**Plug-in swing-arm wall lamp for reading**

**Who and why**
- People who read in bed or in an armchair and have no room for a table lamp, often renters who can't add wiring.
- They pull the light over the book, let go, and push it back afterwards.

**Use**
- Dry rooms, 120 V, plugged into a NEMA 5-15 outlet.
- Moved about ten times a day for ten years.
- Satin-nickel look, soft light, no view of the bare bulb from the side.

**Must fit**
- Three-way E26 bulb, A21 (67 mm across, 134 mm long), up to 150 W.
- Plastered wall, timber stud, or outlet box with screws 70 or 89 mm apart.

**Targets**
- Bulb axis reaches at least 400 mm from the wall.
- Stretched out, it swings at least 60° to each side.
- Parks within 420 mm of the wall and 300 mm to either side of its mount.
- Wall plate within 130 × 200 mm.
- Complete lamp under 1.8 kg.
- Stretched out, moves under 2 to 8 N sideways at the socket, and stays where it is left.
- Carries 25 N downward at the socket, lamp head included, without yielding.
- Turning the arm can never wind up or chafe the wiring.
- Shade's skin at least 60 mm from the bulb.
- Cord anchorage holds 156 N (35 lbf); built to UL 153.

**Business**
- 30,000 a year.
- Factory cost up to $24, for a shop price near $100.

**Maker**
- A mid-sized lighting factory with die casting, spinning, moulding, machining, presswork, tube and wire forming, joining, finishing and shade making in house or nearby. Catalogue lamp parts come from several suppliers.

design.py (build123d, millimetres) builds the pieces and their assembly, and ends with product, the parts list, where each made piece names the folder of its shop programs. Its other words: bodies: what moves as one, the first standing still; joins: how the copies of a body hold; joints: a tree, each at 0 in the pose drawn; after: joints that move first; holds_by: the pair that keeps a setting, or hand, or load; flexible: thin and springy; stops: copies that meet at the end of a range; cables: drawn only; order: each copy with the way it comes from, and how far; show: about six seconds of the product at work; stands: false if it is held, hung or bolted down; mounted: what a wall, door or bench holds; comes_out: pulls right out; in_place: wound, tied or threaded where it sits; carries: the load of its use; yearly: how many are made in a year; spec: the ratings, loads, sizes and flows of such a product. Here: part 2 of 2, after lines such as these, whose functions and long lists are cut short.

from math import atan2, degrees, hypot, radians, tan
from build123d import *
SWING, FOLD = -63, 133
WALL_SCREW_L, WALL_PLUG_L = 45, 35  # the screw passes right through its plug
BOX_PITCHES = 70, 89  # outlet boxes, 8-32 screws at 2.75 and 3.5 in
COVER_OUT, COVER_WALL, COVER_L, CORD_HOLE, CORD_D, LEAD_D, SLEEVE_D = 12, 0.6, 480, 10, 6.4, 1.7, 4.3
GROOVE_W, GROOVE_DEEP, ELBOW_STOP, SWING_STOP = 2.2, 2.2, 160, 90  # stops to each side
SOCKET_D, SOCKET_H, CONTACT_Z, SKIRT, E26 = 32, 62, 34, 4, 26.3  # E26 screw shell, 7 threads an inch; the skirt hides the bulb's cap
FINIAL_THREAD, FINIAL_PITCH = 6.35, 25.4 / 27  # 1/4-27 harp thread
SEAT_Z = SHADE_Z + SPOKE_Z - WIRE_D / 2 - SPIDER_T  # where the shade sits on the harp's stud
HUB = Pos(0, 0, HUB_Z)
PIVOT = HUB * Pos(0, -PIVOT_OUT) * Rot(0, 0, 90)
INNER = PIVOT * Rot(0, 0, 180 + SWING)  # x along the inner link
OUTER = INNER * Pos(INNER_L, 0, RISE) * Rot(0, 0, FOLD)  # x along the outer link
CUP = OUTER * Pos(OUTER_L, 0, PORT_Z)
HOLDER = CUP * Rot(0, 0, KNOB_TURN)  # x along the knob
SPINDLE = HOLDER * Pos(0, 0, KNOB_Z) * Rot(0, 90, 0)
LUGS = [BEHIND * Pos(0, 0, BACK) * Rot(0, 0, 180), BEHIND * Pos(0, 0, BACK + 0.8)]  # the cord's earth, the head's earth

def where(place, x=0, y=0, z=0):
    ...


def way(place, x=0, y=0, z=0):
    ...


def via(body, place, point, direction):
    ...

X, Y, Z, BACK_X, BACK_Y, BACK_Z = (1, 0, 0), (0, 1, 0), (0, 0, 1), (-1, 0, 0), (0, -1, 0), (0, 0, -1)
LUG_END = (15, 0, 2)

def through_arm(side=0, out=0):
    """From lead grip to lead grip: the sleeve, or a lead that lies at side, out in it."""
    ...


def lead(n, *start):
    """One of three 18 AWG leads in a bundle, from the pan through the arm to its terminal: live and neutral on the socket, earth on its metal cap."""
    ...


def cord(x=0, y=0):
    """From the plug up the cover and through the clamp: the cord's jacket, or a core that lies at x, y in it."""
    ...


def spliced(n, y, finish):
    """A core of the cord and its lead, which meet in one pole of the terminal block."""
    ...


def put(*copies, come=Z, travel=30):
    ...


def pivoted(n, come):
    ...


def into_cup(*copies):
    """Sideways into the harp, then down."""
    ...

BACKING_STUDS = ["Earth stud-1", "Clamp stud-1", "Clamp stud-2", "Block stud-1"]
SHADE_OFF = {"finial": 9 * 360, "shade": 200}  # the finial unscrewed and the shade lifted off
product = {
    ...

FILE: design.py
    "joins": [
        # "solder" is silver braze by torch, in a jig that keeps the axes parallel; it leaves a small fillet round each tube
        ["Standoff-1", "Barrel-1", "solder"], ["Standoff-2", "Barrel-2", "solder"], ["Inner link-1", "Swivel-1", "solder"],
        ["Inner link-1", "Barrel-3", "solder"], ["Outer link-1", "Elbow head-1", "solder"], ["Outer link-1", "Post-1", "solder"],
        ["Stop pin-1", "Swivel-1", "press"], ["Stop pin-2", "Swivel-1", "press"], ["Elbow stop pin-1", "Elbow head-1", "press"],
        ["Lead bush-1", "Barrel-1", "press"], ["Lead bush-2", "Barrel-3", "press"],
        *[[f"End plug-{n}", host, "press"] for n, host in enumerate(["Barrel-1", "Barrel-2", "Barrel-3", "Elbow head-1", "Post-1"], 1)],
        # the studs are self-clinching: their ribbed heads sink flush into the sheet
        ["Stud-1", "Bracket-1", "press"], ["Stud-2", "Bracket-1", "press"],
        *[[stud, "Backing plate-1", "press"] for stud in BACKING_STUDS],
        ["Harp stud-1", "Harp-1", "crimp"], ["Socket-1", "Socket cap-1", "snap"],
        # resistance welded
        ["Harp-1", "Saddle-1", "weld"],
        *[[f"Spoke-{n}", other, "weld"] for n in (1, 2, 3) for other in ("Spider washer-1", "Top ring-1")],
        *[[f"{rim} binding-1", other, "glue"] for rim in ("Top", "Bottom") for other in ("Shade shell-1", f"{rim} ring-1")],
        ["Cord grommet-1", "Cord cover-1", "press"], ["Cord grommet-2", "Cord cover-1", "press"], ["Cord cover-1", "Cover clip-1", "snap"],
        ["Lead grip-1", "Standoff-1", "press"], ["Lead grip-2", "Post-1", "press"],
    ],
    "joints": [
        # The pins keep the leads from winding up. With the shade on, the swing reaches either stop if the elbow is bent away from the wall,
        # and the elbow folds 133 degrees each way; one sweep from stop to stop needs the shade off, as the lamp is packed
        {"name": "swing", "type": "hinge", "on": "mount", "moves": "inner arm", "at": where(PIVOT), "axis": Z,
         "range": [-SWING_STOP - SWING, SWING_STOP - SWING], "after": {"elbow": -FOLD, **SHADE_OFF}, "holds_by": ["Disc spring-2", "Disc spring-5"]},
        {"name": "elbow", "type": "hinge", "on": "inner arm", "moves": "outer arm", "at": where(OUTER), "axis": Z,
         "range": [-ELBOW_STOP - FOLD, ELBOW_STOP - FOLD], "after": {"swing": -SWING, **SHADE_OFF}, "holds_by": ["Disc spring-3", "Disc spring-6"]},
        {"name": "finial", "type": "screw", "on": "outer arm", "moves": "finial", "at": where(CUP, z=SEAT_Z), "axis": Z, "pitch": FINIAL_PITCH,
         "range": [0, SHADE_OFF["finial"]], "comes_out": True},
        {"name": "shade", "type": "slide", "on": "outer arm", "moves": "shade", "at": where(CUP, z=SEAT_Z), "axis": Z,
         "range": [0, SHADE_OFF["shade"]], "after": {"finial": SHADE_OFF["finial"]}, "comes_out": True, "holds_by": "hand"},
        # the socket's ratchet lets the knob turn clockwise only, in four steps
        {"name": "switch", "type": "hinge", "on": "outer arm", "moves": "knob", "at": where(SPINDLE), "axis": way(HOLDER, -1),
         "holds_by": ["Socket-1", "Switch spindle-1"]},
    ],
    "stops": [{"joint": "swing", "at": -SWING_STOP - SWING, "between": ["Stop pin-2", "Barrel-2"]},
              {"joint": "swing", "at": SWING_STOP - SWING, "between": ["Stop pin-1", "Barrel-2"]},
              *[{"joint": "elbow", "at": end - FOLD, "between": ["Elbow stop pin-1", "Barrel-3"]} for end in (-ELBOW_STOP, ELBOW_STOP)],
              {"joint": "shade", "at": 0, "between": ["Spider washer-1", "Harp stud-1"]}],
    "cables": [
        {"d": CORD_D, "finish": "grey rubber", "through": cord()},
        {"d": SLEEVE_D, "finish": "white rubber", "through": through_arm()},  # silicone-glass sleeve 3.7 x 0.3 over the leads, through both joints
        *spliced(0, -1, "black rubber"), *spliced(1, 1, "white rubber"),  # live, neutral
        {"d": 2, "finish": "green rubber", "through": cord(1) + [via("mount", HUB, (16, -COVER_OUT, -49), X), via("mount", HUB, (30, -COVER_OUT, -30), Z),
                                                                 via("mount", LUGS[0], LUG_END, BACK_X)]},  # earth
        {"d": LEAD_D, "finish": "green rubber", "through": lead(2, via("mount", LUGS[1], LUG_END, X), via("mount", HUB, (-18, -9, 10), Z))},
    ],
    # brazed and welded groups are plated or painted before anything is fitted to them, and the joints are greased
    # each pivot screw is run down until its springs are flat, then backed off a fifth of a turn while its thread lock is wet
    # the arm is wired corner by corner, before lead grips and end plugs go in. The sleeved leads are pushed into the inner link at Barrel-3's open end;
    # a draw cord takes them round the swivel's corner and straight out of Barrel-1, and a second takes their other end round the elbow head's corner
    # to the post. At both barrels they are turned in by hand, as a slack loop. The draw cords are laid in before the joints are closed
    # the mains cord is fed up through cover and grommets
    "order": [
        {"group": "upper mount", "steps": [{"put": ["Barrel-1"]}, put("Standoff-1", come=Y)]},
        {"group": "lower mount", "steps": [{"put": ["Barrel-2"]}, put("Standoff-2", come=Y)]},
        {"group": "outer arm", "steps": [{"put": ["Outer link-1"]}, put("Elbow head-1", come=way(OUTER, -1)), put("Post-1", come=way(OUTER, 1)),
                                         put("Elbow stop pin-1", come=BACK_Z)]},
        {"group": "arm", "steps": [{"put": ["Inner link-1"]}, put("Swivel-1", come=way(INNER, -1)), put("Barrel-3", come=way(INNER, 1)),
                                   put("Stop pin-1", "Stop pin-2"),
                                   put("@upper mount"), *pivoted(1, Z), put("@lower mount", come=BACK_Z), *pivoted(2, BACK_Z),
                                   put("@outer arm"), *pivoted(3, BACK_Z), put("Lead bush-1"), put("Lead bush-2", come=BACK_Z)]},
        {"group": "backing", "steps": [{"put": ["Backing plate-1"]}, put(*BACKING_STUDS, come=BACK_Y)]},
        {"group": "harp", "steps": [{"put": ["Saddle-1"]}, put("Harp-1"), put("Harp stud-1")]},
        {"group": "lamp", "steps": [{"put": ["Backplate-1"]}, put("@arm", come=BACK_Y), put("@backing", come=Y),
                                    put("Lock washer-1", "Lock washer-2", come=Y), put("Standoff nut-1", "Standoff nut-2", come=Y),
                                    put("Lead grip-1", come=Y),
                                    put("End plug-1", "End plug-4", travel=8), put("End plug-2", "End plug-3", "End plug-5", come=BACK_Z, travel=8),
                                    put("Socket cup-1"), put("@harp", travel=70), into_cup("Lock washer-3"), into_cup("Cup nut-1"),
                                    into_cup("Socket cap-1"), put("Set screw-1", come=way(CUP, -1)), into_cup("Lead grip-2"),
                                    into_cup("Socket-1", "Switch spindle-1"),
                                    put("Knob-1", come=way(HOLDER, 1)), {"put": ["Cord grommet-2"], "path": [[0, 0, 11], [0, 30, 0]]},
                                    put("Cord cover-1", come=BACK_Z), put("Cord grommet-1", come=BACK_Z), put("Mains plug-1"),
                                    put("Cord clamp-1", come=Y), put("Cord clamp-2", come=Y), put("Clamp nut-1", "Clamp nut-2", come=Y),
                                    put("Earth lug-1", come=Y), put("Earth lug-2", come=Y), put("Earth nut-1", come=Y),
                                    put("Terminal block-1", come=Y), put("Block nut-1", come=Y)]},
        {"group": "frame", "steps": [{"put": ["Spider washer-1"]}, put("Spoke-1", "Spoke-2", "Spoke-3"), put("Top ring-1")]},
        {"group": "shade", "steps": [{"put": ["@frame"]}, put("Shade shell-1", travel=200), put("Bottom ring-1", come=BACK_Z),
                                     {"put": ["Top binding-1"], "in_place": "wound"}, {"put": ["Bottom binding-1"], "in_place": "wound"}]},
        {"group": "bracket", "steps": [{"put": ["Bracket-1"]}, put("Stud-1", "Stud-2", come=Y)]},
        {"put": [f"Wall plug-{n}" for n in range(1, 6)]}, put("@bracket", come=BACK_Y), put("Cover clip-1", come=BACK_Y),
        put(*[f"Wall screw-{n}" for n in range(1, 6)], come=BACK_Y, travel=WALL_SCREW_L + 8), put("@lamp", come=BACK_Y, travel=40),
        put("Cap nut-1", "Cap nut-2", come=BACK_Y, travel=8), {"put": ["Bulb-1"], "path": [[0, 0, SOCKET_H - CONTACT_Z + 0.3], way(CUP, 80)]},
        put("@shade", travel=220), put("Finial-1"),
    ],
    "show": [{"move": {"elbow": 100 - FOLD, "swing": -SWING_STOP - SWING}, "seconds": 0.8}, {"move": {"switch": 90}, "seconds": 0.5},
             {"light": True, "seconds": 0.5}, {"move": {"elbow": -FOLD, "swing": -SWING}, "seconds": 1.2},
             {"move": {"elbow": -100 - FOLD, "swing": SWING_STOP - SWING}, "seconds": 1.2},
             {"move": {"elbow": -FOLD, "swing": -SWING}, "seconds": 1.2}, {"move": {"elbow": 0, "swing": 0}, "seconds": 1.2}],
    "carries": [{"on": ["Post-1"], "newtons": 25}],
    "stands": False,
    "mounted": ["Bracket-1", "Cover clip-1", *[f"Wall screw-{n}" for n in range(1, 6)]],
    "spec": {"volts": 120, "watts": 150, "grams": 1630, "mates": [["Bracket-1", f"holes {pitch}"] for pitch in BOX_PITCHES],
             "loads": [{"on": "Cord clamp-1", "newtons": 156, "way": BACK_Z}]},  # 35 lbf on the cord
}
